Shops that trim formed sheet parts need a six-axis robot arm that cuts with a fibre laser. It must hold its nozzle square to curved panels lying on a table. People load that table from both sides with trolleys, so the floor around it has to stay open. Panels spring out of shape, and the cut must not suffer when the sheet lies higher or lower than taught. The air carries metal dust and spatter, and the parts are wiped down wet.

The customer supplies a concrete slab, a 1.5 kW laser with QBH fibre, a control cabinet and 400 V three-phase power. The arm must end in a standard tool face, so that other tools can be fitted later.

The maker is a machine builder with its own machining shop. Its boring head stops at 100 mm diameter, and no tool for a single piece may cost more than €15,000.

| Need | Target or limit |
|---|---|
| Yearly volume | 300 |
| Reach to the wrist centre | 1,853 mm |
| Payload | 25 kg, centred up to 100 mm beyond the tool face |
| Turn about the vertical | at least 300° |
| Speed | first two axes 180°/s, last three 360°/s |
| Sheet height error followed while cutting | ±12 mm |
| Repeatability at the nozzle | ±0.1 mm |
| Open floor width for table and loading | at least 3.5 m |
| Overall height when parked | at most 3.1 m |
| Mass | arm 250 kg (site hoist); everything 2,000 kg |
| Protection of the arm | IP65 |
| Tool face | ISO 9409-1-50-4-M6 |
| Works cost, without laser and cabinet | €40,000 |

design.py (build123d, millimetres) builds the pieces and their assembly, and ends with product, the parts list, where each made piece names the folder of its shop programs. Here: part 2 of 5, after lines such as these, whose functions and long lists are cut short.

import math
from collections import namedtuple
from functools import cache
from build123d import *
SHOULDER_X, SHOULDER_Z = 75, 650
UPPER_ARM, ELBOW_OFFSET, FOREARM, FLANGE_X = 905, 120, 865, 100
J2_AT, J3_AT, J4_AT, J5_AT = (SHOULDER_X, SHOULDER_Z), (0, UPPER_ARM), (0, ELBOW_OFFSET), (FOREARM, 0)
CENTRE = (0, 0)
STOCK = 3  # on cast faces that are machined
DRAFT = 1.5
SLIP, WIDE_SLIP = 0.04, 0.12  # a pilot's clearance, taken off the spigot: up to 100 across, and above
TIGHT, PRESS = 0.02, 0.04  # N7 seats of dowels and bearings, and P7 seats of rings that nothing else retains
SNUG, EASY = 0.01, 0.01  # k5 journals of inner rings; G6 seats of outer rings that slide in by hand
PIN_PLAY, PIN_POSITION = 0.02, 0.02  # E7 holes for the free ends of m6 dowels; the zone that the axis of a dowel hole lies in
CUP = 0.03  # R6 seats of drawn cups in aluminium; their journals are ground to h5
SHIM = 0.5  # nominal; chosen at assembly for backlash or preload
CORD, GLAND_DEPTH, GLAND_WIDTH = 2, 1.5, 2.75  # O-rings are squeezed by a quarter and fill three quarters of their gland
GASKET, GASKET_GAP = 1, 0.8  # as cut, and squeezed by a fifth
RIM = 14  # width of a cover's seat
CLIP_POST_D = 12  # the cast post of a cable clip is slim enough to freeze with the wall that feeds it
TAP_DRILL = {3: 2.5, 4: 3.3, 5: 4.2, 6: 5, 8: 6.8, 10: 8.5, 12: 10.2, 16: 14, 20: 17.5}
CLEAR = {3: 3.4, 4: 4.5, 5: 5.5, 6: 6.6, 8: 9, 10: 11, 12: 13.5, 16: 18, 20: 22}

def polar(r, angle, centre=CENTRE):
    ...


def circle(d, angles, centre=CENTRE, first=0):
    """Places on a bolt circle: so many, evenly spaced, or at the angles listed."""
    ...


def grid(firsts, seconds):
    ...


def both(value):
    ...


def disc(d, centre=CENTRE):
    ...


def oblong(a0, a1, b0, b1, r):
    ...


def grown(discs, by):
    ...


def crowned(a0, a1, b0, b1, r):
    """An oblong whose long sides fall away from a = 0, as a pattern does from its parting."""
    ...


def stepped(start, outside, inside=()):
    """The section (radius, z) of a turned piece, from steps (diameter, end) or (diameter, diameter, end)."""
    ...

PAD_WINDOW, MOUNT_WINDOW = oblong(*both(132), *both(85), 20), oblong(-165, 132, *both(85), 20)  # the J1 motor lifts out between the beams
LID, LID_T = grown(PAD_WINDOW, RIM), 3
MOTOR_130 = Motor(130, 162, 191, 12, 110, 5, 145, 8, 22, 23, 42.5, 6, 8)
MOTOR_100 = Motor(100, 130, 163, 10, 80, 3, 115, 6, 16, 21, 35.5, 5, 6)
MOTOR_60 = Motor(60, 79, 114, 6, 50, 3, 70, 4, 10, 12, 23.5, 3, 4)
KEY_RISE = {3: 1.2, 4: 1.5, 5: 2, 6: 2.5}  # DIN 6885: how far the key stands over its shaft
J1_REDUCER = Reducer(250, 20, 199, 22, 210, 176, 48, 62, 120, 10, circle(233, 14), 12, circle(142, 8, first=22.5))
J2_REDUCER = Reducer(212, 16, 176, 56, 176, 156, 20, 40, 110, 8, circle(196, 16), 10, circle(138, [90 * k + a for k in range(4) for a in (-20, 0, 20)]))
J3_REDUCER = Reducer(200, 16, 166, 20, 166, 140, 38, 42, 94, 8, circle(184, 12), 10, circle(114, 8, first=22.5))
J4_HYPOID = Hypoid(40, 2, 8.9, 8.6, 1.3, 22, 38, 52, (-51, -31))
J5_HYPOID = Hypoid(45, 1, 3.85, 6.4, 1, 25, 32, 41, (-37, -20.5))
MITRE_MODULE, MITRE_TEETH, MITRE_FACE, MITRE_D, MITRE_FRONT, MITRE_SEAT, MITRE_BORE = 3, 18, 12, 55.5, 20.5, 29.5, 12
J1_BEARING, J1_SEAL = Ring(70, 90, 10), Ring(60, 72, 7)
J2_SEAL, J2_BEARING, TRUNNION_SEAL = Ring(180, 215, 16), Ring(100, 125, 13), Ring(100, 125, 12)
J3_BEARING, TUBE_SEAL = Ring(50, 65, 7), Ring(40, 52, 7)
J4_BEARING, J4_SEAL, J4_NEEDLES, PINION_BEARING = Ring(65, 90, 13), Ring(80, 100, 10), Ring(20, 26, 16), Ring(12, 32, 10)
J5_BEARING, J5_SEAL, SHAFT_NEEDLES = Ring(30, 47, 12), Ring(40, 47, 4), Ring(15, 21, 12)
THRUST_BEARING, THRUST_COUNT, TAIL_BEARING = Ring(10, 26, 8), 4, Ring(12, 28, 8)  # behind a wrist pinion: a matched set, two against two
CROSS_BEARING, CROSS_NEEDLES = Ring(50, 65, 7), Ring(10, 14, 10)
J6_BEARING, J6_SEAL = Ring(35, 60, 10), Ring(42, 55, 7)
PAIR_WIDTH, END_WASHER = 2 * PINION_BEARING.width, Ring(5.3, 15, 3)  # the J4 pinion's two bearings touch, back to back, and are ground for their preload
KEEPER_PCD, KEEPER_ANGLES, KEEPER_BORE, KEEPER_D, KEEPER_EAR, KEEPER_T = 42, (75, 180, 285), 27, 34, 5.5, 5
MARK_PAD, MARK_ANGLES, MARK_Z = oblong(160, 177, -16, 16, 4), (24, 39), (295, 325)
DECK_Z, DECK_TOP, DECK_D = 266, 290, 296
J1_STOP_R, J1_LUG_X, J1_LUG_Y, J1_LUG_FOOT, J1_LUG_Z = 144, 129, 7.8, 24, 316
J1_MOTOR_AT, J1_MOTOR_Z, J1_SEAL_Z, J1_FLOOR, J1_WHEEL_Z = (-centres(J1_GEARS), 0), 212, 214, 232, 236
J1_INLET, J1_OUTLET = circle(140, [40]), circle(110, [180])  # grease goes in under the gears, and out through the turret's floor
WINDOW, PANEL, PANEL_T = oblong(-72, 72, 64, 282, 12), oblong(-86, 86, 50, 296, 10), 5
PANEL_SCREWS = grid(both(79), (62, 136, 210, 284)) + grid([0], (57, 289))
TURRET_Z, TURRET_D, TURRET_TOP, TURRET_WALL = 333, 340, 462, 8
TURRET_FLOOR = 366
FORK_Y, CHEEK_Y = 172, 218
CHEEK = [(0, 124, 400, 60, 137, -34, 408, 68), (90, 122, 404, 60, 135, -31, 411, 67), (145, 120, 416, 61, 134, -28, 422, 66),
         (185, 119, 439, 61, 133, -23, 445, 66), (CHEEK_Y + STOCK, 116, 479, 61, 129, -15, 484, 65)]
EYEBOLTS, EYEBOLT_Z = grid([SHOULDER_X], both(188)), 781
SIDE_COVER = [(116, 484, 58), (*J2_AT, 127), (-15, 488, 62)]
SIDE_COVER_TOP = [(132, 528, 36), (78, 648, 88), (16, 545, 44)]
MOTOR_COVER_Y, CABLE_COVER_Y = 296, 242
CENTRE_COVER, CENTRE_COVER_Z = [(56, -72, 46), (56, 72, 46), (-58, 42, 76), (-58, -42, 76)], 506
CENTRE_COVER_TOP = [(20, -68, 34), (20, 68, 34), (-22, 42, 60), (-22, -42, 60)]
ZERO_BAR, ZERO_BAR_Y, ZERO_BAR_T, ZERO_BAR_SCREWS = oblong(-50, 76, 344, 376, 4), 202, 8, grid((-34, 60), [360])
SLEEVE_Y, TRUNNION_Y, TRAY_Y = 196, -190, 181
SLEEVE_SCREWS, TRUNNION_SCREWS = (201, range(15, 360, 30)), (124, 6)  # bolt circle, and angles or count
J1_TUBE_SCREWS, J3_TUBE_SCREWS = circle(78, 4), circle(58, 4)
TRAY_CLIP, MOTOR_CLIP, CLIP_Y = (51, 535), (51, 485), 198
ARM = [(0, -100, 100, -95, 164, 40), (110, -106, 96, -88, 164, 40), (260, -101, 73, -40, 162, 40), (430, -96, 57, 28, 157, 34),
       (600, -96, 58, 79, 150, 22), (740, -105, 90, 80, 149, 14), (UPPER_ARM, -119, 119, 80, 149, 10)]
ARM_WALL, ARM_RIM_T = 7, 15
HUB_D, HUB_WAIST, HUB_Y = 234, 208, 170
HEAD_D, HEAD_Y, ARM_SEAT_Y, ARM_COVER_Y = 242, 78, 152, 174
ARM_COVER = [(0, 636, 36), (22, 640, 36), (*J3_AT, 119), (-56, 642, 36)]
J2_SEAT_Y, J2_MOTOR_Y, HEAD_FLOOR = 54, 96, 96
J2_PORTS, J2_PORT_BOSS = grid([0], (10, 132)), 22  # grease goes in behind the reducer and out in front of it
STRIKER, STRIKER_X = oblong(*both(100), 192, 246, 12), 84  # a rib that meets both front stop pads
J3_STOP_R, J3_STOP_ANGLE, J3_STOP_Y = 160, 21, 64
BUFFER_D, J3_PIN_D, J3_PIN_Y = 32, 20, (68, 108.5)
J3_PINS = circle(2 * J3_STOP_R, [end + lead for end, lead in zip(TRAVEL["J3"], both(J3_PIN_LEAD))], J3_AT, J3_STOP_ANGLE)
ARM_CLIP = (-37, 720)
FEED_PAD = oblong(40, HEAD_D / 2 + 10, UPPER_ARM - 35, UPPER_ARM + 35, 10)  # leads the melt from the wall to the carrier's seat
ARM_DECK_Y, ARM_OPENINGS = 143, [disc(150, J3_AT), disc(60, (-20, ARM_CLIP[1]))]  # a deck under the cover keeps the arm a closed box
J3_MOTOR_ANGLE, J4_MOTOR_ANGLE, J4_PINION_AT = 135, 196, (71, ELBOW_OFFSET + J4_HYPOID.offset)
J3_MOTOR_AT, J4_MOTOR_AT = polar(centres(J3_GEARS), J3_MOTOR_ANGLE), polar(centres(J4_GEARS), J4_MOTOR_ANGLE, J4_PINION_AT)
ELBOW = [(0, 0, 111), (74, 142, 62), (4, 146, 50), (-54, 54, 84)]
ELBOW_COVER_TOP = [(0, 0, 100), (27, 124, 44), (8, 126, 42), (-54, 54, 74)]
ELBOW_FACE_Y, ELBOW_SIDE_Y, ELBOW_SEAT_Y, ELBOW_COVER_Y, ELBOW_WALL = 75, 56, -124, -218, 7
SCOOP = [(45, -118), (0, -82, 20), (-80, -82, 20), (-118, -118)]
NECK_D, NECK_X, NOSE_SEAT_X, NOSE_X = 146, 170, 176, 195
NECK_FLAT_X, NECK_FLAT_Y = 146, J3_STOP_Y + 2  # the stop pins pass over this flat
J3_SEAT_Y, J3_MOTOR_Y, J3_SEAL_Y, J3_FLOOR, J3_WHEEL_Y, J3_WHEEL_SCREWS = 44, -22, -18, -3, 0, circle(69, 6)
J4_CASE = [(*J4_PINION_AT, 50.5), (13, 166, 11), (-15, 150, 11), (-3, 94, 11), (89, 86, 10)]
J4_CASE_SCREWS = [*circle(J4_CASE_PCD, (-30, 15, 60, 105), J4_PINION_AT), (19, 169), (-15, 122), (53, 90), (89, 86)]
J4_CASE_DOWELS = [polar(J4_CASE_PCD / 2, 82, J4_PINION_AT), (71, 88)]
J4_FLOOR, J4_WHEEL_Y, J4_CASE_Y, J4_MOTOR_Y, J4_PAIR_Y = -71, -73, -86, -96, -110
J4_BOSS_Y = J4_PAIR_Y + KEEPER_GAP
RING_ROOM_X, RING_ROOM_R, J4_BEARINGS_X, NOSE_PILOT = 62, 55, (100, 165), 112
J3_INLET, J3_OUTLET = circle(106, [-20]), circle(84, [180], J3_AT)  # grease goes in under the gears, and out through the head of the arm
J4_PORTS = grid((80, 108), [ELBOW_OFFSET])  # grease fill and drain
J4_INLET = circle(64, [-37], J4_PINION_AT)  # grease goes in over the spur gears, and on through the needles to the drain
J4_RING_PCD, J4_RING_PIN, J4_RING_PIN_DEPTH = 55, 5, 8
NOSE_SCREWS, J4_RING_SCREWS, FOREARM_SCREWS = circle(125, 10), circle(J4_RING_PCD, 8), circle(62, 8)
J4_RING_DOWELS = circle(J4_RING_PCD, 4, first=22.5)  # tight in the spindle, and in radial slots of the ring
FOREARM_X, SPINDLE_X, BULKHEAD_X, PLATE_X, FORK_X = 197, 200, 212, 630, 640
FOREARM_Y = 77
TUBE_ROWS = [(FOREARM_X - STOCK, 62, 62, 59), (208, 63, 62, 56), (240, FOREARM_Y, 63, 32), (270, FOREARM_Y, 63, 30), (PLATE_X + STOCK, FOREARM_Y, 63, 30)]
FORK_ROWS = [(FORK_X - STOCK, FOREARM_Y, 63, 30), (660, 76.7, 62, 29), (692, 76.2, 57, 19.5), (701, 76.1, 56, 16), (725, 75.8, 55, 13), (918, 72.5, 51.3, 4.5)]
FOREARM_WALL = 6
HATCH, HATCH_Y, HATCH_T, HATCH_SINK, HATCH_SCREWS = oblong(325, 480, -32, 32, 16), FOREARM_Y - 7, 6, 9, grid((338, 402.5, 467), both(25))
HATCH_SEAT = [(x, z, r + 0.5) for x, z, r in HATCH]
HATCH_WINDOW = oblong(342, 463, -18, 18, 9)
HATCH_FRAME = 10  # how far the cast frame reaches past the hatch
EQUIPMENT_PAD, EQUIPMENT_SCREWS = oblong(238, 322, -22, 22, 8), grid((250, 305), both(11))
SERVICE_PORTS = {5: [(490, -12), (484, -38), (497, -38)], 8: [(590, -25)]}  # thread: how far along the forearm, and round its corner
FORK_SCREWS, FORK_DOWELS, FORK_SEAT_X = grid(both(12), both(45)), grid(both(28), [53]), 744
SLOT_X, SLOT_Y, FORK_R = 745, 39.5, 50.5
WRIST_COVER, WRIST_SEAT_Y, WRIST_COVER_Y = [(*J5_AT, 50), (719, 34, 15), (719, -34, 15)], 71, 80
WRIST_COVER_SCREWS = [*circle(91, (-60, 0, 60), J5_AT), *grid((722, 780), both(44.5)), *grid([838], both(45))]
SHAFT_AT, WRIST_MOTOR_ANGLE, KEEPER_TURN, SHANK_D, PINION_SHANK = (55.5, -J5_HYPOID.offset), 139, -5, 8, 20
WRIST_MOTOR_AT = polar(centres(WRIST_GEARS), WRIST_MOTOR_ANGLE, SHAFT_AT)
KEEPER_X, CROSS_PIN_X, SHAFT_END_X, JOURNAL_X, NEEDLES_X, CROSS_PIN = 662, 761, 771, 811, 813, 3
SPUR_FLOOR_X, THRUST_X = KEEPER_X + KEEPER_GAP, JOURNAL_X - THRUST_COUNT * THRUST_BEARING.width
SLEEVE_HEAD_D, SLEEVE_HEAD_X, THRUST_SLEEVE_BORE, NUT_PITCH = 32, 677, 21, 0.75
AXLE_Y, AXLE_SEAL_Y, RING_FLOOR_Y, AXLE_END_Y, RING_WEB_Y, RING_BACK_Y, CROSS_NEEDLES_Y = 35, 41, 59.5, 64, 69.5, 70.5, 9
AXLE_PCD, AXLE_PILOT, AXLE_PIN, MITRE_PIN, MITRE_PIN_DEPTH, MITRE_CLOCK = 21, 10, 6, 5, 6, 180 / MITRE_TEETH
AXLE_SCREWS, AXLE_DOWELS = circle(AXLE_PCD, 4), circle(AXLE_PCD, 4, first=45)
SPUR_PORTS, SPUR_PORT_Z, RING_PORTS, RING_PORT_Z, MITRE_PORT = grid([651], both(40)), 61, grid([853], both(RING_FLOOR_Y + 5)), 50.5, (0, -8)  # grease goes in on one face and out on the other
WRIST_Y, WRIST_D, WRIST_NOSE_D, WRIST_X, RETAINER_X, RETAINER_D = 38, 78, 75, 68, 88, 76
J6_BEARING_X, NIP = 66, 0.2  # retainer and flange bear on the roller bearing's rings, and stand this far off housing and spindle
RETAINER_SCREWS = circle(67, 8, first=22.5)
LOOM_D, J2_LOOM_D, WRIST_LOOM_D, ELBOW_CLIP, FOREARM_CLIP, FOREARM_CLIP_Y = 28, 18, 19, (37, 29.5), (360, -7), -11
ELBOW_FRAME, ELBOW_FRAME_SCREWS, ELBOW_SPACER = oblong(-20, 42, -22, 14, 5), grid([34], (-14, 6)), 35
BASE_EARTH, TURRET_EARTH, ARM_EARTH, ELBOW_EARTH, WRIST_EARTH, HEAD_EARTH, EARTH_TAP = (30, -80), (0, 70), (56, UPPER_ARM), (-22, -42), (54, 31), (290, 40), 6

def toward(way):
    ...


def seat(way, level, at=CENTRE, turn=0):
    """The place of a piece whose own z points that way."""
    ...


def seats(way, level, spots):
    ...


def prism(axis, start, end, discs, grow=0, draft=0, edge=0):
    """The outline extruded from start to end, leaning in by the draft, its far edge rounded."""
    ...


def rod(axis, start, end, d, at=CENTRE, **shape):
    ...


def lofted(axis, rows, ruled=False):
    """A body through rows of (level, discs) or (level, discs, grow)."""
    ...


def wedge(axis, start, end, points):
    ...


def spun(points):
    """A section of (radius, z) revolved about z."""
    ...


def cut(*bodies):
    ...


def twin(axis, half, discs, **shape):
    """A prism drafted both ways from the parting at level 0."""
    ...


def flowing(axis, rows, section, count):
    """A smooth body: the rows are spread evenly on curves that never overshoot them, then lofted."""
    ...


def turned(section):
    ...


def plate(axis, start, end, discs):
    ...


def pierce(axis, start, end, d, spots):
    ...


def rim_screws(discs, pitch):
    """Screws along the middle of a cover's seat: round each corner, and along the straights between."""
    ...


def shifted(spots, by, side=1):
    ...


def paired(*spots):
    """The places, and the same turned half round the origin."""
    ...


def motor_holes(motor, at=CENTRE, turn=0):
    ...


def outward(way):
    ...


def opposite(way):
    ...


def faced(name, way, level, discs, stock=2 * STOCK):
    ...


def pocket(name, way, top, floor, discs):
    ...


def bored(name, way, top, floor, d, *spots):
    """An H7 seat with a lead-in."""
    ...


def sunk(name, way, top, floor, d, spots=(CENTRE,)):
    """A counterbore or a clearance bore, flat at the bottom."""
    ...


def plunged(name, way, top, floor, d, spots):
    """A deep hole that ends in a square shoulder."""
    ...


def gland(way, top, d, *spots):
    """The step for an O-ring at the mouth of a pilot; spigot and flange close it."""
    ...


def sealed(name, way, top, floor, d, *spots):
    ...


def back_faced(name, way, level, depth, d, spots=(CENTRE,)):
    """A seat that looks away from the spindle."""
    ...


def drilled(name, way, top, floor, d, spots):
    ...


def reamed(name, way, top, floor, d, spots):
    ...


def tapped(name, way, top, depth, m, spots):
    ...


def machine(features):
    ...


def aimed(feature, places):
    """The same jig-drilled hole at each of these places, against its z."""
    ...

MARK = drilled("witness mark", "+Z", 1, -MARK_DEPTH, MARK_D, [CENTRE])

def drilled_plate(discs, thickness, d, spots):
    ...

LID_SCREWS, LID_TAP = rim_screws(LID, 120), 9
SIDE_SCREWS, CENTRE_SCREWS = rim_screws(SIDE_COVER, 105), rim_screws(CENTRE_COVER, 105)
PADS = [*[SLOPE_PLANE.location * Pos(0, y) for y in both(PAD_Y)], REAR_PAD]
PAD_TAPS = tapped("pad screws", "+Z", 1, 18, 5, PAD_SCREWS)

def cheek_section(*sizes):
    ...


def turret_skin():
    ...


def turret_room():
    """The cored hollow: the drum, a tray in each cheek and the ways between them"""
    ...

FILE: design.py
TURRET_FEATURES = [
    faced("underside", "-Z", TURRET_Z, disc(TURRET_D + 4)),
    bored("carrier pilot", "-Z", TURRET_Z, DECK_TOP + J1_REDUCER.height, J1_REDUCER.carrier),
    bored("cable tube seat", "-Z", DECK_TOP + J1_REDUCER.height, TURRET_FLOOR + 4, J1_SEAL.bore + 1),
    drilled("carrier screws", "-Z", DECK_TOP + J1_REDUCER.height, TURRET_FLOOR + 4, CLEAR[12], J1_REDUCER.carrier_holes),
    drilled("grease way", "-Z", DECK_TOP + J1_REDUCER.height, TURRET_FLOOR - 12, TAP_DRILL[8], J1_OUTLET),
    tapped("buffer", "-Z", TURRET_Z, 34, 20, [(-J1_STOP_R, 0)]),
    pocket("cover seat", "+Z", TURRET_TOP + 2 * STOCK, TURRET_TOP, grown(CENTRE_COVER, 2)),
    sunk("eyebolt seats", "+Z", EYEBOLT_Z + 4, EYEBOLT_Z, 28, EYEBOLTS),
    tapped("eyebolts", "+Z", EYEBOLT_Z, 21, 10, EYEBOLTS),
    sunk("floor", "+Z", TURRET_FLOOR + 6, TURRET_FLOOR, 168),
    gland("+Z", TURRET_FLOOR, J1_SEAL.bore + 1),
    tapped("earth screw", "+Z", TURRET_FLOOR, EARTH_TAP, 4, [TURRET_EARTH]),
    tapped("grease outlet", "+Z", TURRET_FLOOR, 13, 8, J1_OUTLET),
    tapped("cover screws", "+Z", TURRET_TOP, 14, 5, CENTRE_SCREWS),
    tapped("cable tube screws", "+Z", TURRET_FLOOR, 10, 5, J1_TUBE_SCREWS),
    faced("motor cover seat", "+Y", CHEEK_Y, cheek_section(*CHEEK[-2][1:])),
    sunk("sleeve seat", "+Y", SLEEVE_Y + 5, SLEEVE_Y, 222, [J2_AT]),
    *sealed("sleeve pilot", "+Y", SLEEVE_Y, FORK_Y - 1, J2_SEAL.bore + 2, J2_AT),
    pocket("zero bar seat", "+Y", ZERO_BAR_Y + 16, ZERO_BAR_Y, grown(ZERO_BAR, 1.5)),
    sunk("clip seat", "+Y", CLIP_Y + 5, CLIP_Y, 20, [MOTOR_CLIP]),
    tapped("clip screw", "+Y", CLIP_Y, 12, 5, [MOTOR_CLIP]),
    tapped("sleeve screws", "+Y", SLEEVE_Y, 28, 10, circle(*SLEEVE_SCREWS, J2_AT)),
    tapped("cover screws", "+Y", CHEEK_Y, 16, 5, SIDE_SCREWS),
    tapped("zero bar screws", "+Y", ZERO_BAR_Y, 10, 5, ZERO_BAR_SCREWS),
    faced("cable cover seat", "-Y", -CHEEK_Y, cheek_section(*CHEEK[-2][1:])),
    sunk("trunnion seat", "-Y", TRUNNION_Y - 5, TRUNNION_Y, 152, [J2_AT]),
    *sealed("trunnion pilot", "-Y", TRUNNION_Y, 1 - FORK_Y, J2_BEARING.bore + 2, J2_AT),
    sunk("clip seat", "-Y", -CLIP_Y - 5, -CLIP_Y, 20, [TRAY_CLIP]),
    tapped("trunnion screws", "-Y", TRUNNION_Y, 21, 8, circle(*TRUNNION_SCREWS, J2_AT)),
    tapped("cover screws", "-Y", -CHEEK_Y, 16, 5, SIDE_SCREWS),
    tapped("clip screw", "-Y", -CLIP_Y, 12, 5, [TRAY_CLIP]),
]
J2_MARK_TURN = Rot(0, 20, 0)
TURRET_MARKS = [Rot(0, 0, MARK_ANGLES[0]) * seat("+X", 169.5, (0, 338)), Pos(SHOULDER_X, 0, SHOULDER_Z) * J2_MARK_TURN * seat("-X", -133.3, (FORK_Y + 5, 0))]


def make_turret():
    with BuildPart() as turret:
        add(turret_skin())
        cut(turret_room())
        machine(TURRET_FEATURES)
        aimed(PAD_TAPS, PADS)
        aimed(MARK, TURRET_MARKS)
    return turret.part


def make_zero_bar():
    return drilled_plate(ZERO_BAR, ZERO_BAR_T, CLEAR[5], ZERO_BAR_SCREWS)


# ================================================================ upper arm
ARM_SCREWS = rim_screws(ARM_COVER, 100)


def about_y(points):
    return seat("+Y", 0) * spun(points)


@cache
def arm_skin():
    end, r, waist = HUB_Y + STOCK, HUB_D / 2, HUB_WAIST / 2
    with BuildPart() as skin:
        add(about_y([(0, -end), (r - 5, -end), (r - 5, -150, 30), (waist, -120, 40), (waist, -30, 60), (r, 25, 60), (r, end), (0, end)]))
        add(flowing("Z", ARM, crowned, 13))
        add(rod("Y", HEAD_Y - STOCK, ARM_SEAT_Y + STOCK, HEAD_D, J3_AT))
        add(prism("Y", ARM_SEAT_Y - 22, ARM_SEAT_Y + STOCK, ARM_COVER))
        add(prism("X", 0, STRIKER_X, STRIKER, draft=DRAFT, edge=2))
        add(rod("Z", -waist, -r, J2_PORT_BOSS, J2_PORTS[0]))
    return skin.part


@cache
def arm_rooms():
    """Two cored hollows: the reducer's, and the dry one that runs from the trunnion to the elbow"""
    end, r, waist, pilot = HUB_Y + STOCK, HUB_D / 2 - ARM_WALL, HUB_WAIST / 2 - ARM_WALL, J2_REDUCER.pilot / 2 - STOCK
    mouth, eye = J2_SEAL.d / 2 - STOCK, J2_BEARING.d / 2 - STOCK
    wet = about_y([(0, -18), (93, -18, 8), (93, 28), (pilot, 32), (pilot, J2_SEAT_Y + STOCK), (r, J2_SEAT_Y + STOCK, 3), (r, 146), (mouth, 152), (mouth, end), (0, end)])
    inner = [(z, x0 + ARM_WALL, x1 - ARM_WALL, y0 + ARM_WALL, y1 - ARM_WALL, max(corner - ARM_WALL, 12)) for z, x0, x1, y0, y1, corner in ARM]
    with BuildPart() as dry:
        add(flowing("Z", inner, crowned, 13))
        cut(about_y([(0, -26), (102, -26, 10), (r + 8, 25), (r + 8, end), (0, end)]))
        add(about_y([(0, -end), (eye, -end), (eye, -140), (73, -140), (76, -160, 4), (waist, -160, 8), (waist, -28, 8), (0, -28)]))
        add(rod("Y", ARM_SEAT_Y - 12, HEAD_Y + 12, HEAD_D - 2 * ARM_WALL, J3_AT))
        cut(prism("Y", ARM_SEAT_Y - ARM_RIM_T, ARM_SEAT_Y + 8, ARM_COVER, grow=4))  # the rim that the cover is screwed to
        add([prism("Y", ARM_SEAT_Y - 20, ARM_DECK_Y, ARM_COVER, grow=-RIM), *[prism("Y", ARM_DECK_Y, ARM_DECK_Y + ARM_WALL, opening) for opening in ARM_OPENINGS]])
        add(prism("Y", ARM_DECK_Y + ARM_WALL, ARM_SEAT_Y + STOCK, ARM_COVER, grow=-RIM))
        cut(rod("Y", HEAD_Y, HEAD_FLOOR + STOCK, 156, J3_AT, draft=15), rod("Y", HEAD_Y, HEAD_FLOOR + STOCK, CLIP_POST_D + 1, ARM_CLIP, draft=DRAFT))
        cut(prism("Y", HEAD_Y, HEAD_FLOOR + STOCK, FEED_PAD, draft=15))
        cut(*[rod("Y", HEAD_Y, J3_PIN_Y[1] + 9, 2 * J3_PIN_D + 2, at, draft=5) for at in J3_PINS])
    return wet, dry.part


UPPER_ARM_FEATURES = [
    faced("hub face", "+Y", HUB_Y, disc(HUB_D + 8)),
    bored("seal seat", "+Y", HUB_Y, HUB_Y - J2_SEAL.width, J2_SEAL.d),
    sunk("reducer way", "+Y", HUB_Y - J2_SEAL.width, HUB_Y - 24, J2_REDUCER.d + 1),
    sunk("reducer seat", "+Y", J2_SEAT_Y + 6, J2_SEAT_Y, J2_REDUCER.d + 1),
    bored("reducer pilot", "+Y", J2_SEAT_Y, 28, J2_REDUCER.pilot),
    pocket("cover seat", "+Y", ARM_SEAT_Y + 5, ARM_SEAT_Y, grown(ARM_COVER, 4)),
    sunk("carrier screw seat", "+Y", HEAD_FLOOR + 5, HEAD_FLOOR, 138, [J3_AT]),
    gland("+Y", HEAD_FLOOR, TUBE_SEAL.bore + 1, J3_AT),
    tapped("earth screw", "+Y", HEAD_FLOOR, EARTH_TAP, 4, [ARM_EARTH]),
    sunk("clip seat", "+Y", HEAD_FLOOR + 5, HEAD_FLOOR, 20, [ARM_CLIP]),
    tapped("grease ports", "+Y", HEAD_FLOOR, 17, 8, J3_OUTLET),
    tapped("reducer screws", "+Y", J2_SEAT_Y, 17, 8, J2_REDUCER.case_holes),
    tapped("cover screws", "+Y", ARM_SEAT_Y, 11, 5, ARM_SCREWS),
    tapped("cable tube and clip screws", "+Y", HEAD_FLOOR, 11, 5, [*shifted(J3_TUBE_SCREWS, J3_AT), ARM_CLIP]),
    faced("hub face", "-Y", -HUB_Y, disc(HUB_D)),
    bored("bearing and seal seat", "-Y", -HUB_Y, J2_BEARING.width + TRUNNION_SEAL.width + 1 - HUB_Y, J2_BEARING.d - PRESS),
    faced("elbow face", "-Y", HEAD_Y, disc(HEAD_D + 4, J3_AT)),
    bored("carrier pilot", "-Y", HEAD_Y, J3_SEAT_Y + J3_REDUCER.height, J3_REDUCER.carrier, J3_AT),
    bored("cable tube seat", "-Y", J3_SEAT_Y + J3_REDUCER.height, HEAD_FLOOR + 1, TUBE_SEAL.bore + 1, J3_AT),
    drilled("carrier screws", "-Y", J3_SEAT_Y + J3_REDUCER.height, HEAD_FLOOR + 1, CLEAR[10], shifted(J3_REDUCER.carrier_holes, J3_AT)),
    sunk("stop pin seats", "-Y", HEAD_Y, HEAD_Y + 5, J3_PIN_D + 10, J3_PINS),
    bored("stop pins", "-Y", HEAD_Y + 5, J3_PIN_Y[1], J3_PIN_D - PRESS, *J3_PINS),
    drilled("grease way", "-Z", -HUB_D / 2, -90, TAP_DRILL[8], J2_PORTS[:1]),
    tapped("grease ports", "-Z", -HUB_D / 2, 11, 8, J2_PORTS),
]
ARM_MARKS = [J2_MARK_TURN * seat("-X", -HUB_D / 2, (HUB_Y - 5, 0)), seat("-X", -HEAD_D / 2, (HEAD_Y + 5, UPPER_ARM))]


def make_upper_arm():
    with BuildPart() as arm:
        add(arm_skin())
        cut(*arm_rooms())
        machine(UPPER_ARM_FEATURES)
        aimed(MARK, ARM_MARKS)
    return arm.part


# ================================================================ elbow
ELBOW_SCREWS, J3_STOP_AT = rim_screws(ELBOW, 100), polar(J3_STOP_R, J3_STOP_ANGLE)


def about_j4(points):
    return seat("+X", 0, J4_AT, 90) * spun(points)


@cache
def elbow_skin():
    with BuildPart() as skin:
        add(prism("Y", 0, ELBOW_SEAT_Y - STOCK, ELBOW, grow=2.4, draft=1.1))
        add(prism("Y", 0, ELBOW_SIDE_Y, ELBOW, grow=2.4, draft=1.1, edge=32))
        add(rod("Y", 10, ELBOW_FACE_Y + STOCK, 2 * ELBOW[0][2] + 1, draft=1.1))
        flat = wedge("Z", 0, 2 * ELBOW_OFFSET, [(0, NECK_FLAT_Y), (NECK_FLAT_X, NECK_FLAT_Y), (NECK_FLAT_X + 10, NECK_FLAT_Y + 10), (0, NECK_FLAT_Y + 10)])
        add(about_j4([(0, 5), (NECK_D / 2, 5, 45), (NECK_D / 2, 115, 200), (69, NECK_X + STOCK), (0, NECK_X + STOCK)]) - flat)
        lug = [(*J3_STOP_AT, 20), (90, 32, 18)]
        add([prism("Y", 0, NECK_FLAT_Y, lug, draft=DRAFT, edge=3), prism("Y", 0, -14, lug, draft=DRAFT, edge=12)])
        cut(wedge("X", -150, 150, SCOOP))
    return skin.part


@cache
def elbow_rooms():
    """Three cored hollows: the dry motor room, the J3 gear chamber and the J4 ring chamber"""
    gears = [(0, 0, 67), (*J3_MOTOR_AT, 23)]
    with BuildPart() as dry:
        add(prism("Y", ELBOW_SEAT_Y + 16, ELBOW_SIDE_Y - ELBOW_WALL, ELBOW, grow=1 - ELBOW_WALL, edge=26))
        cut(wedge("X", -150, 150, [(y, z + 9, *r) for y, z, *r in SCOOP]))
        add(prism("Y", ELBOW_SEAT_Y - STOCK, ELBOW_SEAT_Y + 18, ELBOW, grow=-RIM))
        cut(prism("Y", 60, J3_MOTOR_Y - STOCK, gears, grow=8), rod("Y", J3_FLOOR - 2, J3_MOTOR_Y - STOCK, 164, J3_MOTOR_AT), rod("Y", 60, 16, 218))
        cut(about_j4([(0, RING_ROOM_X - 12), (32, RING_ROOM_X - 12), (38, RING_ROOM_X - 5, 6), (RING_ROOM_R + 8, RING_ROOM_X - 5, 12), (RING_ROOM_R + 8, NECK_X), (0, NECK_X)]))
        cut(prism("Y", J4_CASE_Y - STOCK, J4_FLOOR + 11, [*grown(ELBOW[1:3], -2), *J4_CASE[3:]], grow=1), rod("Y", J4_FLOOR, -23, 40, J4_PINION_AT, edge=4))
    with BuildPart() as wet:
        add(prism("Y", 24, J3_FLOOR + STOCK, gears, draft=2))
        add(about_y([(0, 23), (J3_REDUCER.pilot / 2 - STOCK, 23), (J3_REDUCER.pilot / 2 - STOCK, J3_SEAT_Y + STOCK), (103, J3_SEAT_Y + STOCK, 1.5), (103.5, ELBOW_FACE_Y + STOCK), (0, ELBOW_FACE_Y + STOCK)]))
    pilot, eye = NOSE_PILOT / 2 - STOCK, TUBE_SEAL.d / 2 - STOCK
    ring = about_j4([(0, RING_ROOM_X - 16), (eye, RING_ROOM_X - 16), (eye, RING_ROOM_X + STOCK), (RING_ROOM_R, RING_ROOM_X + STOCK, 6), (RING_ROOM_R, 124), (pilot, 130), (pilot, NECK_X + STOCK), (0, NECK_X + STOCK)])
    return dry.part, wet.part, ring


ELBOW_HOUSING_FEATURES = [
    faced("cover seat", "-Y", ELBOW_SEAT_Y, grown(ELBOW, 3)),
    pocket("J4 drive seat", "-Y", ELBOW_SEAT_Y, J4_CASE_Y, grown(J4_CASE, 1.2)),
    pocket("J4 spur chamber", "-Y", J4_CASE_Y, J4_FLOOR, [(*J4_PINION_AT, 40.5), (*J4_MOTOR_AT, 16)]),
    sunk("J4 pinion screw room", "-Y", J4_FLOOR, J4_FLOOR + 6, 20, [J4_MOTOR_AT]),
    bored("J4 needle seat", "-Y", J4_FLOOR, J4_FLOOR + J4_NEEDLES.width, J4_NEEDLES.d - CUP, J4_PINION_AT),
    plunged("hypoid pinion way", "-Y", J4_FLOOR + J4_NEEDLES.width, J4_HYPOID.head[1] + 1, J4_NEEDLES.bore + 1.5, [J4_PINION_AT]),
    sunk("J3 motor seat", "-Y", J4_CASE_Y - 5, J3_MOTOR_Y, MOTOR_100.corner + 3, [J3_MOTOR_AT]),
    *sealed("J3 motor pilot", "-Y", J3_MOTOR_Y, J3_MOTOR_Y + 4, MOTOR_100.pilot, J3_MOTOR_AT),
    sunk("J3 pinion way", "-Y", J3_MOTOR_Y + 4, J3_FLOOR + 5, 40, [J3_MOTOR_AT]),
    sunk("clip seat", "-Y", J3_MOTOR_Y - 5, J3_MOTOR_Y, 20, [ELBOW_CLIP]),
    sunk("frame seats", "-Y", J3_MOTOR_Y - 5, J3_MOTOR_Y, 16, ELBOW_FRAME_SCREWS),
    sunk("earth seat", "-Y", J3_MOTOR_Y - 5, J3_MOTOR_Y, 30, [ELBOW_EARTH]),
    tapped("clip and frame screws", "-Y", J3_MOTOR_Y, 10, 5, [ELBOW_CLIP, *ELBOW_FRAME_SCREWS]),
    tapped("earth screw", "-Y", J3_MOTOR_Y, EARTH_TAP, 4, [ELBOW_EARTH]),
    tapped("cover screws", "-Y", ELBOW_SEAT_Y, 11, 5, ELBOW_SCREWS),
    tapped("J4 drive screws", "-Y", J4_CASE_Y, 12, 5, J4_CASE_SCREWS),
    reamed("J4 drive dowels", "-Y", J4_CASE_Y, J4_CASE_Y + 8, 5 + PIN_PLAY, J4_CASE_DOWELS),
    tapped("J3 motor screws", "-Y", J3_MOTOR_Y, 12, 6, motor_holes(MOTOR_100, J3_MOTOR_AT, J3_MOTOR_ANGLE)),
    tapped("J3 grease inlet", "-Y", J3_MOTOR_Y - STOCK, 28, 8, J3_INLET),
    tapped("J4 grease ports", "+Y", NECK_FLAT_Y, 15, 8, J4_PORTS),
    faced("joint face", "+Y", ELBOW_FACE_Y, disc(228)),
    sunk("reducer seat", "+Y", J3_SEAT_Y + 6, J3_SEAT_Y, J3_REDUCER.d + 2),
    *sealed("reducer pilot", "+Y", J3_SEAT_Y, 22, J3_REDUCER.pilot),
    sunk("gear chamber floor", "+Y", J3_FLOOR + 5, J3_FLOOR, 129),
    bored("bearing seat", "+Y", J3_FLOOR, J3_FLOOR - J3_BEARING.width, J3_BEARING.d + EASY),
    sunk("relief", "+Y", J3_FLOOR - J3_BEARING.width, J3_FLOOR - J3_BEARING.width - 1, 59),
    bored("seal seat", "+Y", J3_SEAL_Y + TUBE_SEAL.width, J3_SEAL_Y, TUBE_SEAL.d),
    sunk("tube way", "+Y", J3_SEAL_Y, J3_MOTOR_Y - 4, TUBE_SEAL.bore + 4),
    sunk("buffer seat", "+Y", NECK_FLAT_Y + 1, J3_STOP_Y, BUFFER_D + 10, [J3_STOP_AT]),
    tapped("reducer screws", "+Y", J3_SEAT_Y, 16, 8, J3_REDUCER.case_holes),
    tapped("buffer", "+Y", J3_STOP_Y, 28, 16, [J3_STOP_AT]),
    faced("neck face", "+X", NECK_X, disc(NECK_D, J4_AT)),
    *sealed("nose pilot", "+X", NECK_X, 123, NOSE_PILOT, J4_AT),
    sunk("rear wall", "+X", RING_ROOM_X + 5, RING_ROOM_X, 62, [J4_AT]),
    bored("rear seal seat", "+X", RING_ROOM_X, RING_ROOM_X - TUBE_SEAL.width, TUBE_SEAL.d, J4_AT),
    tapped("nose screws", "+X", NECK_X, 12, 5, shifted(NOSE_SCREWS, J4_AT)),
]
ELBOW_MARKS = [seat("-X", -110.3, (ELBOW_FACE_Y - 5, 0))]


def make_elbow_housing():
    with BuildPart() as elbow:
        add(elbow_skin())
        for room in elbow_rooms():
            cut(room)
        machine(ELBOW_HOUSING_FEATURES)
        aimed(MARK, ELBOW_MARKS)
    return elbow.part


def keeper_screws(at=CENTRE, turn=0):
    return circle(KEEPER_PCD, KEEPER_ANGLES, at, turn)


def keeper_outline(at=CENTRE, turn=0):
    """Three ears round a pinion's bearings; the side without one faces along the turn."""
    return [*disc(KEEPER_D, at), *[(*ear, KEEPER_EAR) for ear in keeper_screws(at, turn)]]


J4_BOSS = grown(keeper_outline(J4_PINION_AT, J4_MOTOR_ANGLE), 2.5)
J4_DRIVE_HOUSING_FEATURES = [
    bored("bearing seat", "-Y", J4_BOSS_Y, J4_PAIR_Y + PAIR_WIDTH, PINION_BEARING.d - TIGHT, J4_PINION_AT),
    sunk("shoulder", "-Y", J4_PAIR_Y + PAIR_WIDTH, J4_CASE_Y + 0.5, KEEPER_BORE, [J4_PINION_AT]),
    tapped("keeper screws", "-Y", J4_BOSS_Y, 13, 5, keeper_screws(J4_PINION_AT, J4_MOTOR_ANGLE)),
    drilled("screw holes", "+Y", J4_CASE_Y, J4_MOTOR_Y - 1, CLEAR[5], J4_CASE_SCREWS),
    reamed("dowels", "+Y", J4_CASE_Y, J4_MOTOR_Y - 1, 5 - TIGHT, J4_CASE_DOWELS),
    *sealed("motor pilot", "-Y", J4_MOTOR_Y, J4_MOTOR_Y + 4, MOTOR_60.pilot, J4_MOTOR_AT),
    sunk("pinion way", "-Y", J4_MOTOR_Y + 4, J4_CASE_Y + 0.5, 29, [J4_MOTOR_AT]),
    tapped("motor screws", "+Y", J4_CASE_Y, 12, 4, motor_holes(MOTOR_60, J4_MOTOR_AT, J4_MOTOR_ANGLE)),
    tapped("grease inlet", "+Y", J4_CASE_Y, 13, 8, J4_INLET),
]


def make_j4_drive_housing():
    """Carries the J4 motor and the hypoid pinion, and comes off with both"""
    with BuildPart() as housing:
        plate("Y", J4_MOTOR_Y, J4_CASE_Y, J4_CASE)
        plate("Y", J4_BOSS_Y, J4_MOTOR_Y, J4_BOSS)
        machine(J4_DRIVE_HOUSING_FEATURES)
    return housing.part


J4_SHIM, J4_SHIM_HOLES = disc(70), [(CLEAR[5], J4_RING_SCREWS), (J4_RING_PIN + 0.3, J4_RING_DOWELS), (44.3, [CENTRE])]


def holed_shim(discs, holes):
    """Shims are cut from strip of 0.3 to 0.7, in steps of 0.01."""
    with BuildPart() as shim:
        plate("Z", 0, SHIM, discs)
        for d, spots in holes:
            pierce("Z", 0, SHIM, d, spots)
    return shim.part


def make_j4_ring_shim():
    """Between ring and spindle: it sets the depth of the mesh"""
    return holed_shim(J4_SHIM, J4_SHIM_HOLES)


# ================================================================ forearm
def forearm_section(y, z, r):
    return crowned(-y, y, -z, z, r)


@cache
def forearm_skin():
    return flowing("X", TUBE_ROWS, forearm_section, 30)


@cache
def forearm_room():
    """The cored hollow, with a frame behind each hatch and lands for the fork's screws"""
    _, y, z, r = (size - FOREARM_WALL for size in TUBE_ROWS[-1])
    rows = [(BULKHEAD_X + STOCK, 52, 52, 48), (250, y, z, r), (570, y, z, r), (606, y - 2, 36, 10), (PLATE_X + STOCK, y - 2, 36, 10)]
    with BuildPart() as room:
        add(lofted("X", [(x, oblong(-a, a, -b, b, c)) for x, a, b, c in rows], ruled=True))
        cut(*[prism("Y", side * (FOREARM_Y + 6), side * (HATCH_Y - 14), HATCH, grow=HATCH_FRAME, draft=8) for side in both(1)], prism("Y", FOREARM_Y + 6, HATCH_Y - 6, EQUIPMENT_PAD, draft=8))
        add([rod("X", FOREARM_X - STOCK, BULKHEAD_X + 10, 38), prism("Y", *both(HATCH_Y + 10), HATCH_WINDOW, grow=-STOCK)])
        cut(rod("Y", FOREARM_CLIP_Y - 10, FOREARM_CLIP_Y + 2, CLIP_POST_D, FOREARM_CLIP),  # post for the loom's clip, between the ways of two spindle screws
            prism("Y", FOREARM_CLIP_Y - 3.5, FOREARM_CLIP_Y + 3.5, [(*FOREARM_CLIP, 5), (FOREARM_CLIP[0], -62, 9)]))
    return room.part


FORK_JOINT = oblong(*both(FOREARM_Y + 4), -68, 68, 10)

FOREARM_FEATURES = [
    faced("rear face", "-X", FOREARM_X, disc(134)),
    bored("spindle pilot", "-X", FOREARM_X, SPINDLE_X, J4_SEAL.bore),
    sunk("cable way", "-X", SPINDLE_X, BULKHEAD_X + 4, 46),
    back_faced("screw seat", "-X", BULKHEAD_X, 5, 75.5),
    drilled("spindle screws", "-X", SPINDLE_X, BULKHEAD_X + 1, CLEAR[8], FOREARM_SCREWS),
    faced("front face", "+X", PLATE_X, FORK_JOINT),
    pocket("motor way", "+X", PLATE_X, 600, oblong(*both(FOREARM_Y - FOREARM_WALL), *both(38), 10.5)),
    tapped("fork screws", "+X", PLATE_X, 19, 8, FORK_SCREWS),
    reamed("fork dowels", "+X", PLATE_X, PLATE_X - 10, 6 - TIGHT, FORK_DOWELS),
    *[feature for way, side in (("+Y", 1), ("-Y", -1)) for feature in (
        pocket("hatch seat", way, side * (FOREARM_Y + 2), side * HATCH_Y, HATCH_SEAT),
        pocket("hatch window", way, side * HATCH_Y, side * (HATCH_Y - 15), HATCH_WINDOW),
        tapped("hatch screws", way, side * HATCH_Y, 16, 4, HATCH_SCREWS))],
    sunk("clip seat", "+Y", FOREARM_CLIP_Y + 5, FOREARM_CLIP_Y, 20, shifted([FOREARM_CLIP], (0, 3))),
    tapped("clip screw", "+Y", FOREARM_CLIP_Y, 12, 5, [FOREARM_CLIP]),
    tapped("equipment screws", "+Y", TUBE_ROWS[-1][1] + 1, 18, 6, EQUIPMENT_SCREWS),
]
FOREARM_MARKS = [seat("+Z", TUBE_ROWS[0][2], (FOREARM_X + 5, 0))]
FOREARM_CORNER = forearm_section(*TUBE_ROWS[-1][1:])[-1]
SERVICE_PLACES = {m: [Pos(x, *FOREARM_CORNER[:2]) * Rot(angle, 0, 0) * seat("+Y", FOREARM_CORNER[2]) for x, angle in ports] for m, ports in SERVICE_PORTS.items()}
SERVICE_TAPS = {m: tapped("service ports", "+Z", 1, 14, m, [CENTRE]) for m in SERVICE_PORTS}


def make_forearm():
    with BuildPart() as forearm:
        add(forearm_skin())
        cut(forearm_room())
        machine(FOREARM_FEATURES)
        aimed(MARK, FOREARM_MARKS)
        for m, places in SERVICE_PLACES.items():
            aimed(SERVICE_TAPS[m], places)
    return forearm.part


def make_forearm_hatch():
    with BuildPart() as hatch:
        plate("Z", 0, HATCH_T, HATCH)
        with Locations(*[(*at, HATCH_T) for at in HATCH_SCREWS]):
            CounterSinkHole(CLEAR[4] / 2, HATCH_SINK / 2, counter_sink_angle=90)
    return hatch.part


MOTOR_PLATE = forearm_section(*TUBE_ROWS[-1][1:])
MOTOR_PLATE_FEATURES = [
    *sealed("motor pilots", "-X", PLATE_X, PLATE_X + 4, MOTOR_60.pilot, *paired(WRIST_MOTOR_AT)),
    sunk("pinion ways", "-X", PLATE_X + 4, FORK_X + 0.5, 29, paired(WRIST_MOTOR_AT)),
    tapped("motor screws", "-X", PLATE_X, 12, 4, paired(*motor_holes(MOTOR_60, WRIST_MOTOR_AT))),
    tapped("earth screw", "-X", PLATE_X, EARTH_TAP, 4, [WRIST_EARTH]),
    drilled("fork screws", "-X", PLATE_X, FORK_X + 1, CLEAR[8], FORK_SCREWS),
    reamed("dowels", "-X", PLATE_X, FORK_X + 1, 6 + PIN_PLAY, FORK_DOWELS),
]


def make_motor_plate():
    with BuildPart() as part:
        plate("X", PLATE_X, FORK_X, MOTOR_PLATE)
        machine(MOTOR_PLATE_FEATURES)
    return part.part


# ================================================================ fork and wrist
KEEPER, KEEPER_SCREWS, FORK_KEEPER_SCREWS = keeper_outline(), keeper_screws(), keeper_screws(SHAFT_AT, KEEPER_TURN)
AXLE_KEEPER_SCREWS, AXLE_KEEPER_BORE, AXLE_KEEPER_T, AXLE_KEEPER_SINK = circle(54, range(-102, 189, 58)), 42, 3, 6.8  # holds the taper bearing's cup; its flat clears the pinion
AXLE_KEEPER = [(*at, 4.2) for at in AXLE_KEEPER_SCREWS]
AXLE_SHIM_HOLES = [(CLEAR[3], AXLE_KEEPER_SCREWS), (J5_BEARING.d + 0.4, [CENTRE])]
GEAR_SHIM, GEAR_SHIM_HOLES = disc(32), [(CLEAR[5], AXLE_SCREWS), (AXLE_PIN + 0.3, AXLE_DOWELS), (MITRE_BORE + 0.3, [CENTRE])]
SPUR_CHAMBER = [(*SHAFT_AT, 18), (*FORK_KEEPER_SCREWS[0], 7), (*WRIST_MOTOR_AT, 15), *[(*at, 7) for at in FORK_KEEPER_SCREWS[1:]]]
FORK_POCKET, FORK_POCKET_X, FORK_THROAT = oblong(-36, 36, -34, 34, 10), 686, oblong(-14, 14, -34, 34, 8)
FORK_WINGS = [(661, 695, oblong(0, 69, 14, 34, 6)), (FORK_POCKET_X, SLOT_X - 9, oblong(20, 65, -6, 38, 6))]  # from, to, section
TINE_POCKET, TINE_FLOOR_Y = oblong(743, 817, -6, 37, 10), 46


def fork_rooms():
    """The slot for the wrist; a dry lightening pocket, whose throat passes between the two spur chambers; and a pocket in each tine, under its cover."""
    hollow = prism("X", FORK_X - STOCK, FORK_POCKET_X, FORK_THROAT) + prism("X", FORK_POCKET_X, SLOT_X - 9, FORK_POCKET, draft=2, edge=6)
    wings = [prism("X", *wing, edge=4) for wing in FORK_WINGS]
    tine, other_side = prism("Y", FOREARM_Y, TINE_FLOOR_Y, TINE_POCKET, draft=2, edge=4), Rot(180, 0, 0)
    return prism("Z", -70, 70, oblong(SLOT_X, 950, *both(SLOT_Y), 10)), hollow.fuse(*wings, *[other_side * wing for wing in wings]), tine, other_side * tine


@cache
def fork_skin():
    with BuildPart() as fork:
        add(lofted("X", [(x, forearm_section(*row)) for x, *row in FORK_ROWS], ruled=True))
        cut(wedge("Y", -80, 80, [(FOREARM, -70), (930, -70), (930, 70), (FOREARM, 70)]) - rod("Y", -80, 80, 2 * FORK_R, J5_AT))
    return fork.part


WRIST_FORK_FEATURES = [
    faced("rear face", "-X", FORK_X, FORK_JOINT),
    *[pocket("spur chamber", "-X", FORK_X, SPUR_FLOOR_X, [(side * y, side * z, r) for y, z, r in SPUR_CHAMBER]) for side in both(1)],
    bored("sleeve seats", "-X", SPUR_FLOOR_X, SLEEVE_HEAD_X + 2, SLEEVE_HEAD_D, *paired(SHAFT_AT)),
    plunged("shaft tunnels", "-X", SLEEVE_HEAD_X + 2, THRUST_X - 6, THRUST_BEARING.d + 0.4, paired(SHAFT_AT)),
    plunged("thrust bearing seats", "-X", THRUST_X - 6, JOURNAL_X, THRUST_BEARING.d + EASY, paired(SHAFT_AT)),
    plunged("needle seats", "-X", JOURNAL_X, NEEDLES_X + SHAFT_NEEDLES.width, SHAFT_NEEDLES.d - CUP, paired(SHAFT_AT)),
    plunged("pinion ways", "-X", NEEDLES_X + SHAFT_NEEDLES.width, FOREARM + J5_HYPOID.head[1] + 1, SHAFT_NEEDLES.bore + 1.5, paired(SHAFT_AT)),
    tapped("keeper screws", "-X", SPUR_FLOOR_X, 13, 5, paired(*FORK_KEEPER_SCREWS)),
    drilled("fork screws", "-X", FORK_X, FORK_SEAT_X + 1, CLEAR[8], FORK_SCREWS),
    reamed("dowels", "-X", FORK_X, FORK_X + 11, 6 + PIN_PLAY, FORK_DOWELS),
    sunk("screw seats", "+X", SLOT_X + 2, FORK_SEAT_X, 18, FORK_SCREWS),
    *[feature for way, side in (("+Y", 1), ("-Y", -1)) for feature in (
        pocket("cover seat", way, side * (FOREARM_Y + 1), side * WRIST_SEAT_Y, oblong(702, 930, -70, 70, 11)),
        sunk("ring chamber", way, side * WRIST_SEAT_Y, side * RING_FLOOR_Y, 2 * J5_HYPOID.heel + 2, [J5_AT]),
        bored("bearing and seal seat", way, side * RING_FLOOR_Y, side * AXLE_SEAL_Y, J5_BEARING.d - TIGHT, J5_AT),
        sunk("axle way", way, side * AXLE_SEAL_Y, side * (SLOT_Y - 1), J5_SEAL.bore + 3, [J5_AT]),
        tapped("axle keeper screws", way, side * RING_FLOOR_Y, 10, 3, shifted(AXLE_KEEPER_SCREWS, J5_AT, side)),
        tapped("cover screws", way, side * WRIST_SEAT_Y, 9, 3, WRIST_COVER_SCREWS))],
    *[feature for way, side in (("+Z", 1), ("-Z", -1)) for feature in (
        drilled("grease ways", way, side * (SPUR_PORT_Z + 1), 0, TAP_DRILL[6], SPUR_PORTS),
        tapped("grease ports", way, side * (SPUR_PORT_Z + 1), 9, 6, SPUR_PORTS),
        tapped("grease ports", way, side * (RING_PORT_Z + 2), 16, 6, RING_PORTS))],
]
FORK_MARKS = [seat("+Z", FORK_R + 0.5, (FOREARM, SLOT_Y + 4))]


def make_wrist_fork():
    with BuildPart() as fork:
        add(fork_skin())
        cut(*fork_rooms())
        machine(WRIST_FORK_FEATURES)
        aimed(MARK, FORK_MARKS)
    return fork.part


def make_bearing_keeper():
    with BuildPart() as keeper:
        add(drilled_plate(KEEPER, KEEPER_T, CLEAR[5], KEEPER_SCREWS))
        pierce("Z", 0, KEEPER_T, KEEPER_BORE, [CENTRE])
    return keeper.part


def make_axle_keeper():
    with BuildPart() as keeper:
        add(drilled_plate(AXLE_KEEPER, AXLE_KEEPER_T, AXLE_KEEPER_BORE, [CENTRE]))
        with Locations(*seats("-Z", 0, AXLE_KEEPER_SCREWS)):
            CounterSinkHole(CLEAR[3] / 2, AXLE_KEEPER_SINK / 2, counter_sink_angle=90)
    return keeper.part


def make_axle_shim():
    """Under each axle keeper: it sets the taper bearings' preload, and is changed with the axle in place"""
    return holed_shim(AXLE_KEEPER, AXLE_SHIM_HOLES)


def make_gear_shim():
    """Behind each wrist ring and mitre gear, chosen to close the mesh"""
    return holed_shim(GEAR_SHIM, GEAR_SHIM_HOLES)


@cache
def wrist_skin():
    with BuildPart() as wrist:
        add([rod("Y", *both(WRIST_Y + 5), WRIST_D), rod("X", 0, WRIST_X + 5, WRIST_NOSE_D)])
        add(twin("Z", WRIST_D, oblong(-WRIST_D, WRIST_X + STOCK, *both(WRIST_Y + STOCK), 3), draft=DRAFT), mode=Mode.INTERSECT)
    return wrist.part


GEAR_ROOM, SPINDLE_ROOM = CROSS_BEARING.d - 4, MITRE_D + 1


def wrist_room():
    return rod("Y", -WRIST_Y - STOCK, 6, GEAR_ROOM - 2 * STOCK, edge=3) + rod("X", WRIST_X + STOCK, 19, SPINDLE_ROOM - 2 * STOCK, edge=3)


WRIST_HOUSING_FEATURES = [
    faced("J6 side", "-Y", -WRIST_Y, disc(WRIST_D + 2)),
    bored("cross shaft bearing seat", "-Y", -WRIST_Y, -MITRE_SEAT, CROSS_BEARING.d - TIGHT),
    sunk("gear room", "-Y", -MITRE_SEAT, CROSS_NEEDLES_Y, GEAR_ROOM),
    bored("needle bearing seat", "-Y", CROSS_NEEDLES_Y, CROSS_NEEDLES_Y + CROSS_NEEDLES.width, CROSS_NEEDLES.d - CUP),
    faced("J5 side", "+Y", WRIST_Y, disc(WRIST_D + 2)),
    bored("axle pilot", "+Y", WRIST_Y, AXLE_Y - 0.5, AXLE_PILOT),
    tapped("axle screws", "+Y", WRIST_Y, 15, 5, AXLE_SCREWS),
    reamed("axle dowels", "+Y", WRIST_Y, WRIST_Y - 14, AXLE_PIN + PIN_PLAY, AXLE_DOWELS),
    faced("front", "+X", WRIST_X, disc(WRIST_D)),
    bored("roller bearing seat", "+X", WRIST_X, J6_BEARING_X - J6_BEARING.width, J6_BEARING.d - TIGHT),
    sunk("spindle room", "+X", J6_BEARING_X - J6_BEARING.width, 16, SPINDLE_ROOM),
    tapped("retainer screws", "+X", WRIST_X, 10, 3, RETAINER_SCREWS),
    *[tapped("grease ports", way, outward(way) * WRIST_D / 2, 14, 6, [MITRE_PORT]) for way in ("+Z", "-Z")],
]
WRIST_MARKS = [seat("+Z", WRIST_D / 2, (0, WRIST_Y - 4))]


def make_wrist_housing():
    with BuildPart() as wrist:
        add(wrist_skin())
        cut(wrist_room())
        machine(WRIST_HOUSING_FEATURES)
        aimed(MARK, WRIST_MARKS)
    return wrist.part


# ================================================================ covers and gaskets
# way: the side it faces; seat and top: levels; rim and crown: its outlines there; grip: metal under the screw heads
Cover = namedtuple("Cover", "way seat top rim crown edge wall screw grip screws plugs")
MOTOR_COVER = Cover("+Y", CHEEK_Y, MOTOR_COVER_Y, SIDE_COVER, SIDE_COVER_TOP, 16, 5, 5, 6.2, SIDE_SCREWS, grid((50, 135), [562]))
CABLE_COVER = Cover("-Y", -CHEEK_Y, -CABLE_COVER_Y, SIDE_COVER, grown(SIDE_COVER, -8), 14, 5, 5, 6.2, SIDE_SCREWS, [])
TURRET_COVER = Cover("+Z", TURRET_TOP, CENTRE_COVER_Z, CENTRE_COVER, CENTRE_COVER_TOP, 22, 5, 5, 6.2, CENTRE_SCREWS, [])
UPPER_ARM_COVER = Cover("+Y", ARM_SEAT_Y, ARM_COVER_Y, ARM_COVER, grown(ARM_COVER, -8), 14, 5, 5, 6.2, ARM_SCREWS, [(36, 935)])
ELBOW_COVER = Cover("-Y", ELBOW_SEAT_Y, ELBOW_COVER_Y, ELBOW, ELBOW_COVER_TOP, 26, 5, 5, 6.2, ELBOW_SCREWS, [])
FORK_COVER = Cover("+Y", WRIST_SEAT_Y, WRIST_COVER_Y, WRIST_COVER, grown(WRIST_COVER, -1), 5, 4, 3, 4.2, WRIST_COVER_SCREWS, [])
COVER_SEAT, COVER_BOSS = {3: 11, 5: 16}, {3: 16, 5: 19}  # diameters, by the screw


def dome(cover, wall=0):
    out = outward(cover.way)
    start, top = cover.seat + out * (GASKET_GAP - 2), cover.top - out * wall
    waist = [[0.56 * a + 0.44 * b for a, b in zip(*pair)] for pair in zip(cover.rim, cover.crown)]
    solid = lofted(cover.way, [(start, cover.rim, -1.2 * wall), ((start + top) / 2, waist, -1.1 * wall), (top, cover.crown, -wall)])
    return solid.fillet(cover.edge - wall, solid.faces().sort_by(Axis((0, 0, 0), toward(cover.way)))[-1].edges())


def cover_skin(cover):
    """Where the flanks of a deep cover fall away, a lug gives each screw its full seat."""
    out = outward(cover.way)
    face = cover.seat + out * GASKET_GAP
    lugs = [rod(cover.way, face - out * 2, face + out * (cover.grip + 1.5), RIM - 0.4, at, draft=2) for at in cover.screws]
    return dome(cover).fuse(*lugs) if abs(cover.top - cover.seat) > 2 * RIM else dome(cover)


def cover_room(cover):
    out = outward(cover.way)
    bosses = [rod(cover.way, cover.top, cover.seat - out * 3, COVER_BOSS[cover.screw] + abs(cover.top - cover.seat) / 14, at, draft=2) for at in cover.screws]
    bosses += [rod(cover.way, cover.top, cover.top - out * 11, 22, at, draft=10) for at in cover.plugs]
    return dome(cover, cover.wall).cut(*bosses)


def cover_features(cover):
    out, under = outward(cover.way), opposite(cover.way)
    face = cover.seat + out * GASKET_GAP
    plugs = [sunk("plug seats", cover.way, cover.top + out, cover.top - out * 2, 16, cover.plugs), tapped("plugs", cover.way, cover.top - out * 2, 12, 8, cover.plugs)]
    return [faced("joint face", under, face, grown(cover.rim, 2)),
            sunk("screw seats", cover.way, cover.top + out, face + out * cover.grip, COVER_SEAT[cover.screw], cover.screws),
            drilled("screw holes", under, face, face + out * (cover.grip + 1), CLEAR[cover.screw], cover.screws), *plugs * bool(cover.plugs)]


def finished_cover(cover):
    with BuildPart() as part:
        add(cover_skin(cover))
        cut(cover_room(cover))
        machine(cover_features(cover))
    return part.part


def make_motor_cover():
    return finished_cover(MOTOR_COVER)


def make_cable_cover():
    return finished_cover(CABLE_COVER)


def make_turret_cover():
    return finished_cover(TURRET_COVER)


def make_arm_cover():
    return finished_cover(UPPER_ARM_COVER)


def make_elbow_cover():
    return finished_cover(ELBOW_COVER)


def make_wrist_cover():
    return finished_cover(FORK_COVER)


Gasket = namedtuple("Gasket", "outline window screw screws")
LID_GASKET = Gasket(LID, PAD_WINDOW, 5, LID_SCREWS)
PANEL_GASKET = Gasket(PANEL, WINDOW, 5, PANEL_SCREWS)
CHEEK_GASKET = Gasket(SIDE_COVER, grown(SIDE_COVER, -RIM), 5, SIDE_SCREWS)
TURRET_GASKET = Gasket(CENTRE_COVER, grown(CENTRE_COVER, -RIM), 5, CENTRE_SCREWS)
ARM_GASKET = Gasket(ARM_COVER, grown(ARM_COVER, -RIM), 5, ARM_SCREWS)
ELBOW_GASKET = Gasket(ELBOW, grown(ELBOW, -RIM), 5, ELBOW_SCREWS)
HATCH_GASKET = Gasket(HATCH, HATCH_WINDOW, 4, HATCH_SCREWS)
WRIST_GASKET = Gasket(WRIST_COVER, [(*J5_AT, J5_HYPOID.heel + 0.5), *grown(WRIST_COVER[1:], -11)], 3, WRIST_COVER_SCREWS)


def flat_gasket(seal):
    with BuildPart() as part:
        add(drilled_plate(seal.outline, GASKET, CLEAR[seal.screw], seal.screws))
        cut(prism("Z", 0, GASKET, seal.window))
    return part.part


def make_lid_gasket():
    return flat_gasket(LID_GASKET)


def make_panel_gasket():
    return flat_gasket(PANEL_GASKET)


def make_cheek_gasket():
    return flat_gasket(CHEEK_GASKET)


def make_turret_gasket():
    return flat_gasket(TURRET_GASKET)


def make_arm_gasket():
    return flat_gasket(ARM_GASKET)


def make_elbow_gasket():
    return flat_gasket(ELBOW_GASKET)


def make_hatch_gasket():
    return flat_gasket(HATCH_GASKET)


def make_wrist_gasket():
    return flat_gasket(WRIST_GASKET)


# ================================================================ turned pieces, each about its own z, at the levels of its link
def lathe_piece(section, features=(), marks=()):
    with BuildPart() as part:
        turned(section)
        machine(features)
        if marks:
            aimed(MARK, marks)
    return part.part


SEAL_LEAD = {40: 3, 60: 4, 100: 6, 180: 7}  # DIN 3760: the cone that opens a lip is this much smaller than the shaft, and as long


def seal_lead(seal, start):
    return (seal.bore - SEAL_LEAD[seal.bore], seal.bore, start + SEAL_LEAD[seal.bore])


def keyseat(d, key, start, end):
    return pocket("keyseat", "+X", d / 2 + 0.1, d / 2 + KEY_RISE[key] - key, [(0, start + key / 2, key / 2), (0, end - key / 2, key / 2)])


J1_TUBE = stepped(J1_MOTOR_Z - 2, [seal_lead(J1_SEAL, J1_MOTOR_Z - 2), (J1_SEAL.bore, 339), (J1_SEAL.bore + 1 - SLIP, TURRET_FLOOR), (94, TURRET_FLOOR + 4)], [(54, TURRET_FLOOR + 4)])
J1_TUBE_FEATURES = [drilled("screw holes", "+Z", TURRET_FLOOR + 4, TURRET_FLOOR - 1, CLEAR[5], J1_TUBE_SCREWS)]
J3_TUBE = stepped(J3_MOTOR_Y, [seal_lead(TUBE_SEAL, J3_MOTOR_Y), (TUBE_SEAL.bore, 83), (TUBE_SEAL.bore + 1 - SLIP, HEAD_FLOOR), (72, HEAD_FLOOR + 4)], [(34, HEAD_FLOOR + 4)])
J3_TUBE_FEATURES = [drilled("screw holes", "+Z", HEAD_FLOOR + 4, HEAD_FLOOR - 1, CLEAR[5], J3_TUBE_SCREWS)]


def make_j1_cable_tube():
    return lathe_piece(J1_TUBE, J1_TUBE_FEATURES)


def make_j3_cable_tube():
    return lathe_piece(J3_TUBE, J3_TUBE_FEATURES)


J2_CARRIER_Y, SLEEVE_TOP = J2_SEAT_Y + J2_REDUCER.height, SLEEVE_Y + 12
SLEEVE_NOSE_D, SLEEVE_NOSE_Y = J2_SEAL.bore - SEAL_LEAD[J2_SEAL.bore], J2_CARRIER_Y + 14  # the grease ways open on a nose that clears the seal's lip
J2_SLEEVE = stepped(J2_CARRIER_Y - 3, [(SLEEVE_NOSE_D, SLEEVE_NOSE_Y), seal_lead(J2_SEAL, SLEEVE_NOSE_Y), (J2_SEAL.bore, FORK_Y + 1), (J2_SEAL.bore + 2 - WIDE_SLIP, SLEEVE_Y), (220, SLEEVE_TOP)],
                    [(J2_REDUCER.carrier, J2_CARRIER_Y), (60, J2_MOTOR_Y - 6), (MOTOR_130.pilot, J2_MOTOR_Y - GLAND_DEPTH), (MOTOR_130.pilot + 2 * GLAND_WIDTH, J2_MOTOR_Y), (168, SLEEVE_TOP)])
J2_SLEEVE_FEATURES = [
    drilled("flange screws", "+Z", SLEEVE_TOP, SLEEVE_Y - 1, CLEAR[10], circle(*SLEEVE_SCREWS)),
    sunk("carrier screw seats", "+Z", J2_MOTOR_Y, J2_MOTOR_Y - 11, 18, J2_REDUCER.carrier_holes),
    drilled("carrier screws", "-Z", J2_CARRIER_Y, J2_MOTOR_Y - 10, CLEAR[10], J2_REDUCER.carrier_holes),
    tapped("motor screws", "-Z", J2_CARRIER_Y, 25, 8, motor_holes(MOTOR_130)),
]
SLEEVE_WAY = drilled("grease way", "+Z", 1, -62, 8, [CENTRE])  # from the input gear's room out to the drain, between the screws
SLEEVE_WAYS = [Rot(0, 0, angle) * seat("+X", J2_SEAL.bore / 2, (0, J2_CARRIER_Y + 9)) for angle in (33, 213)]
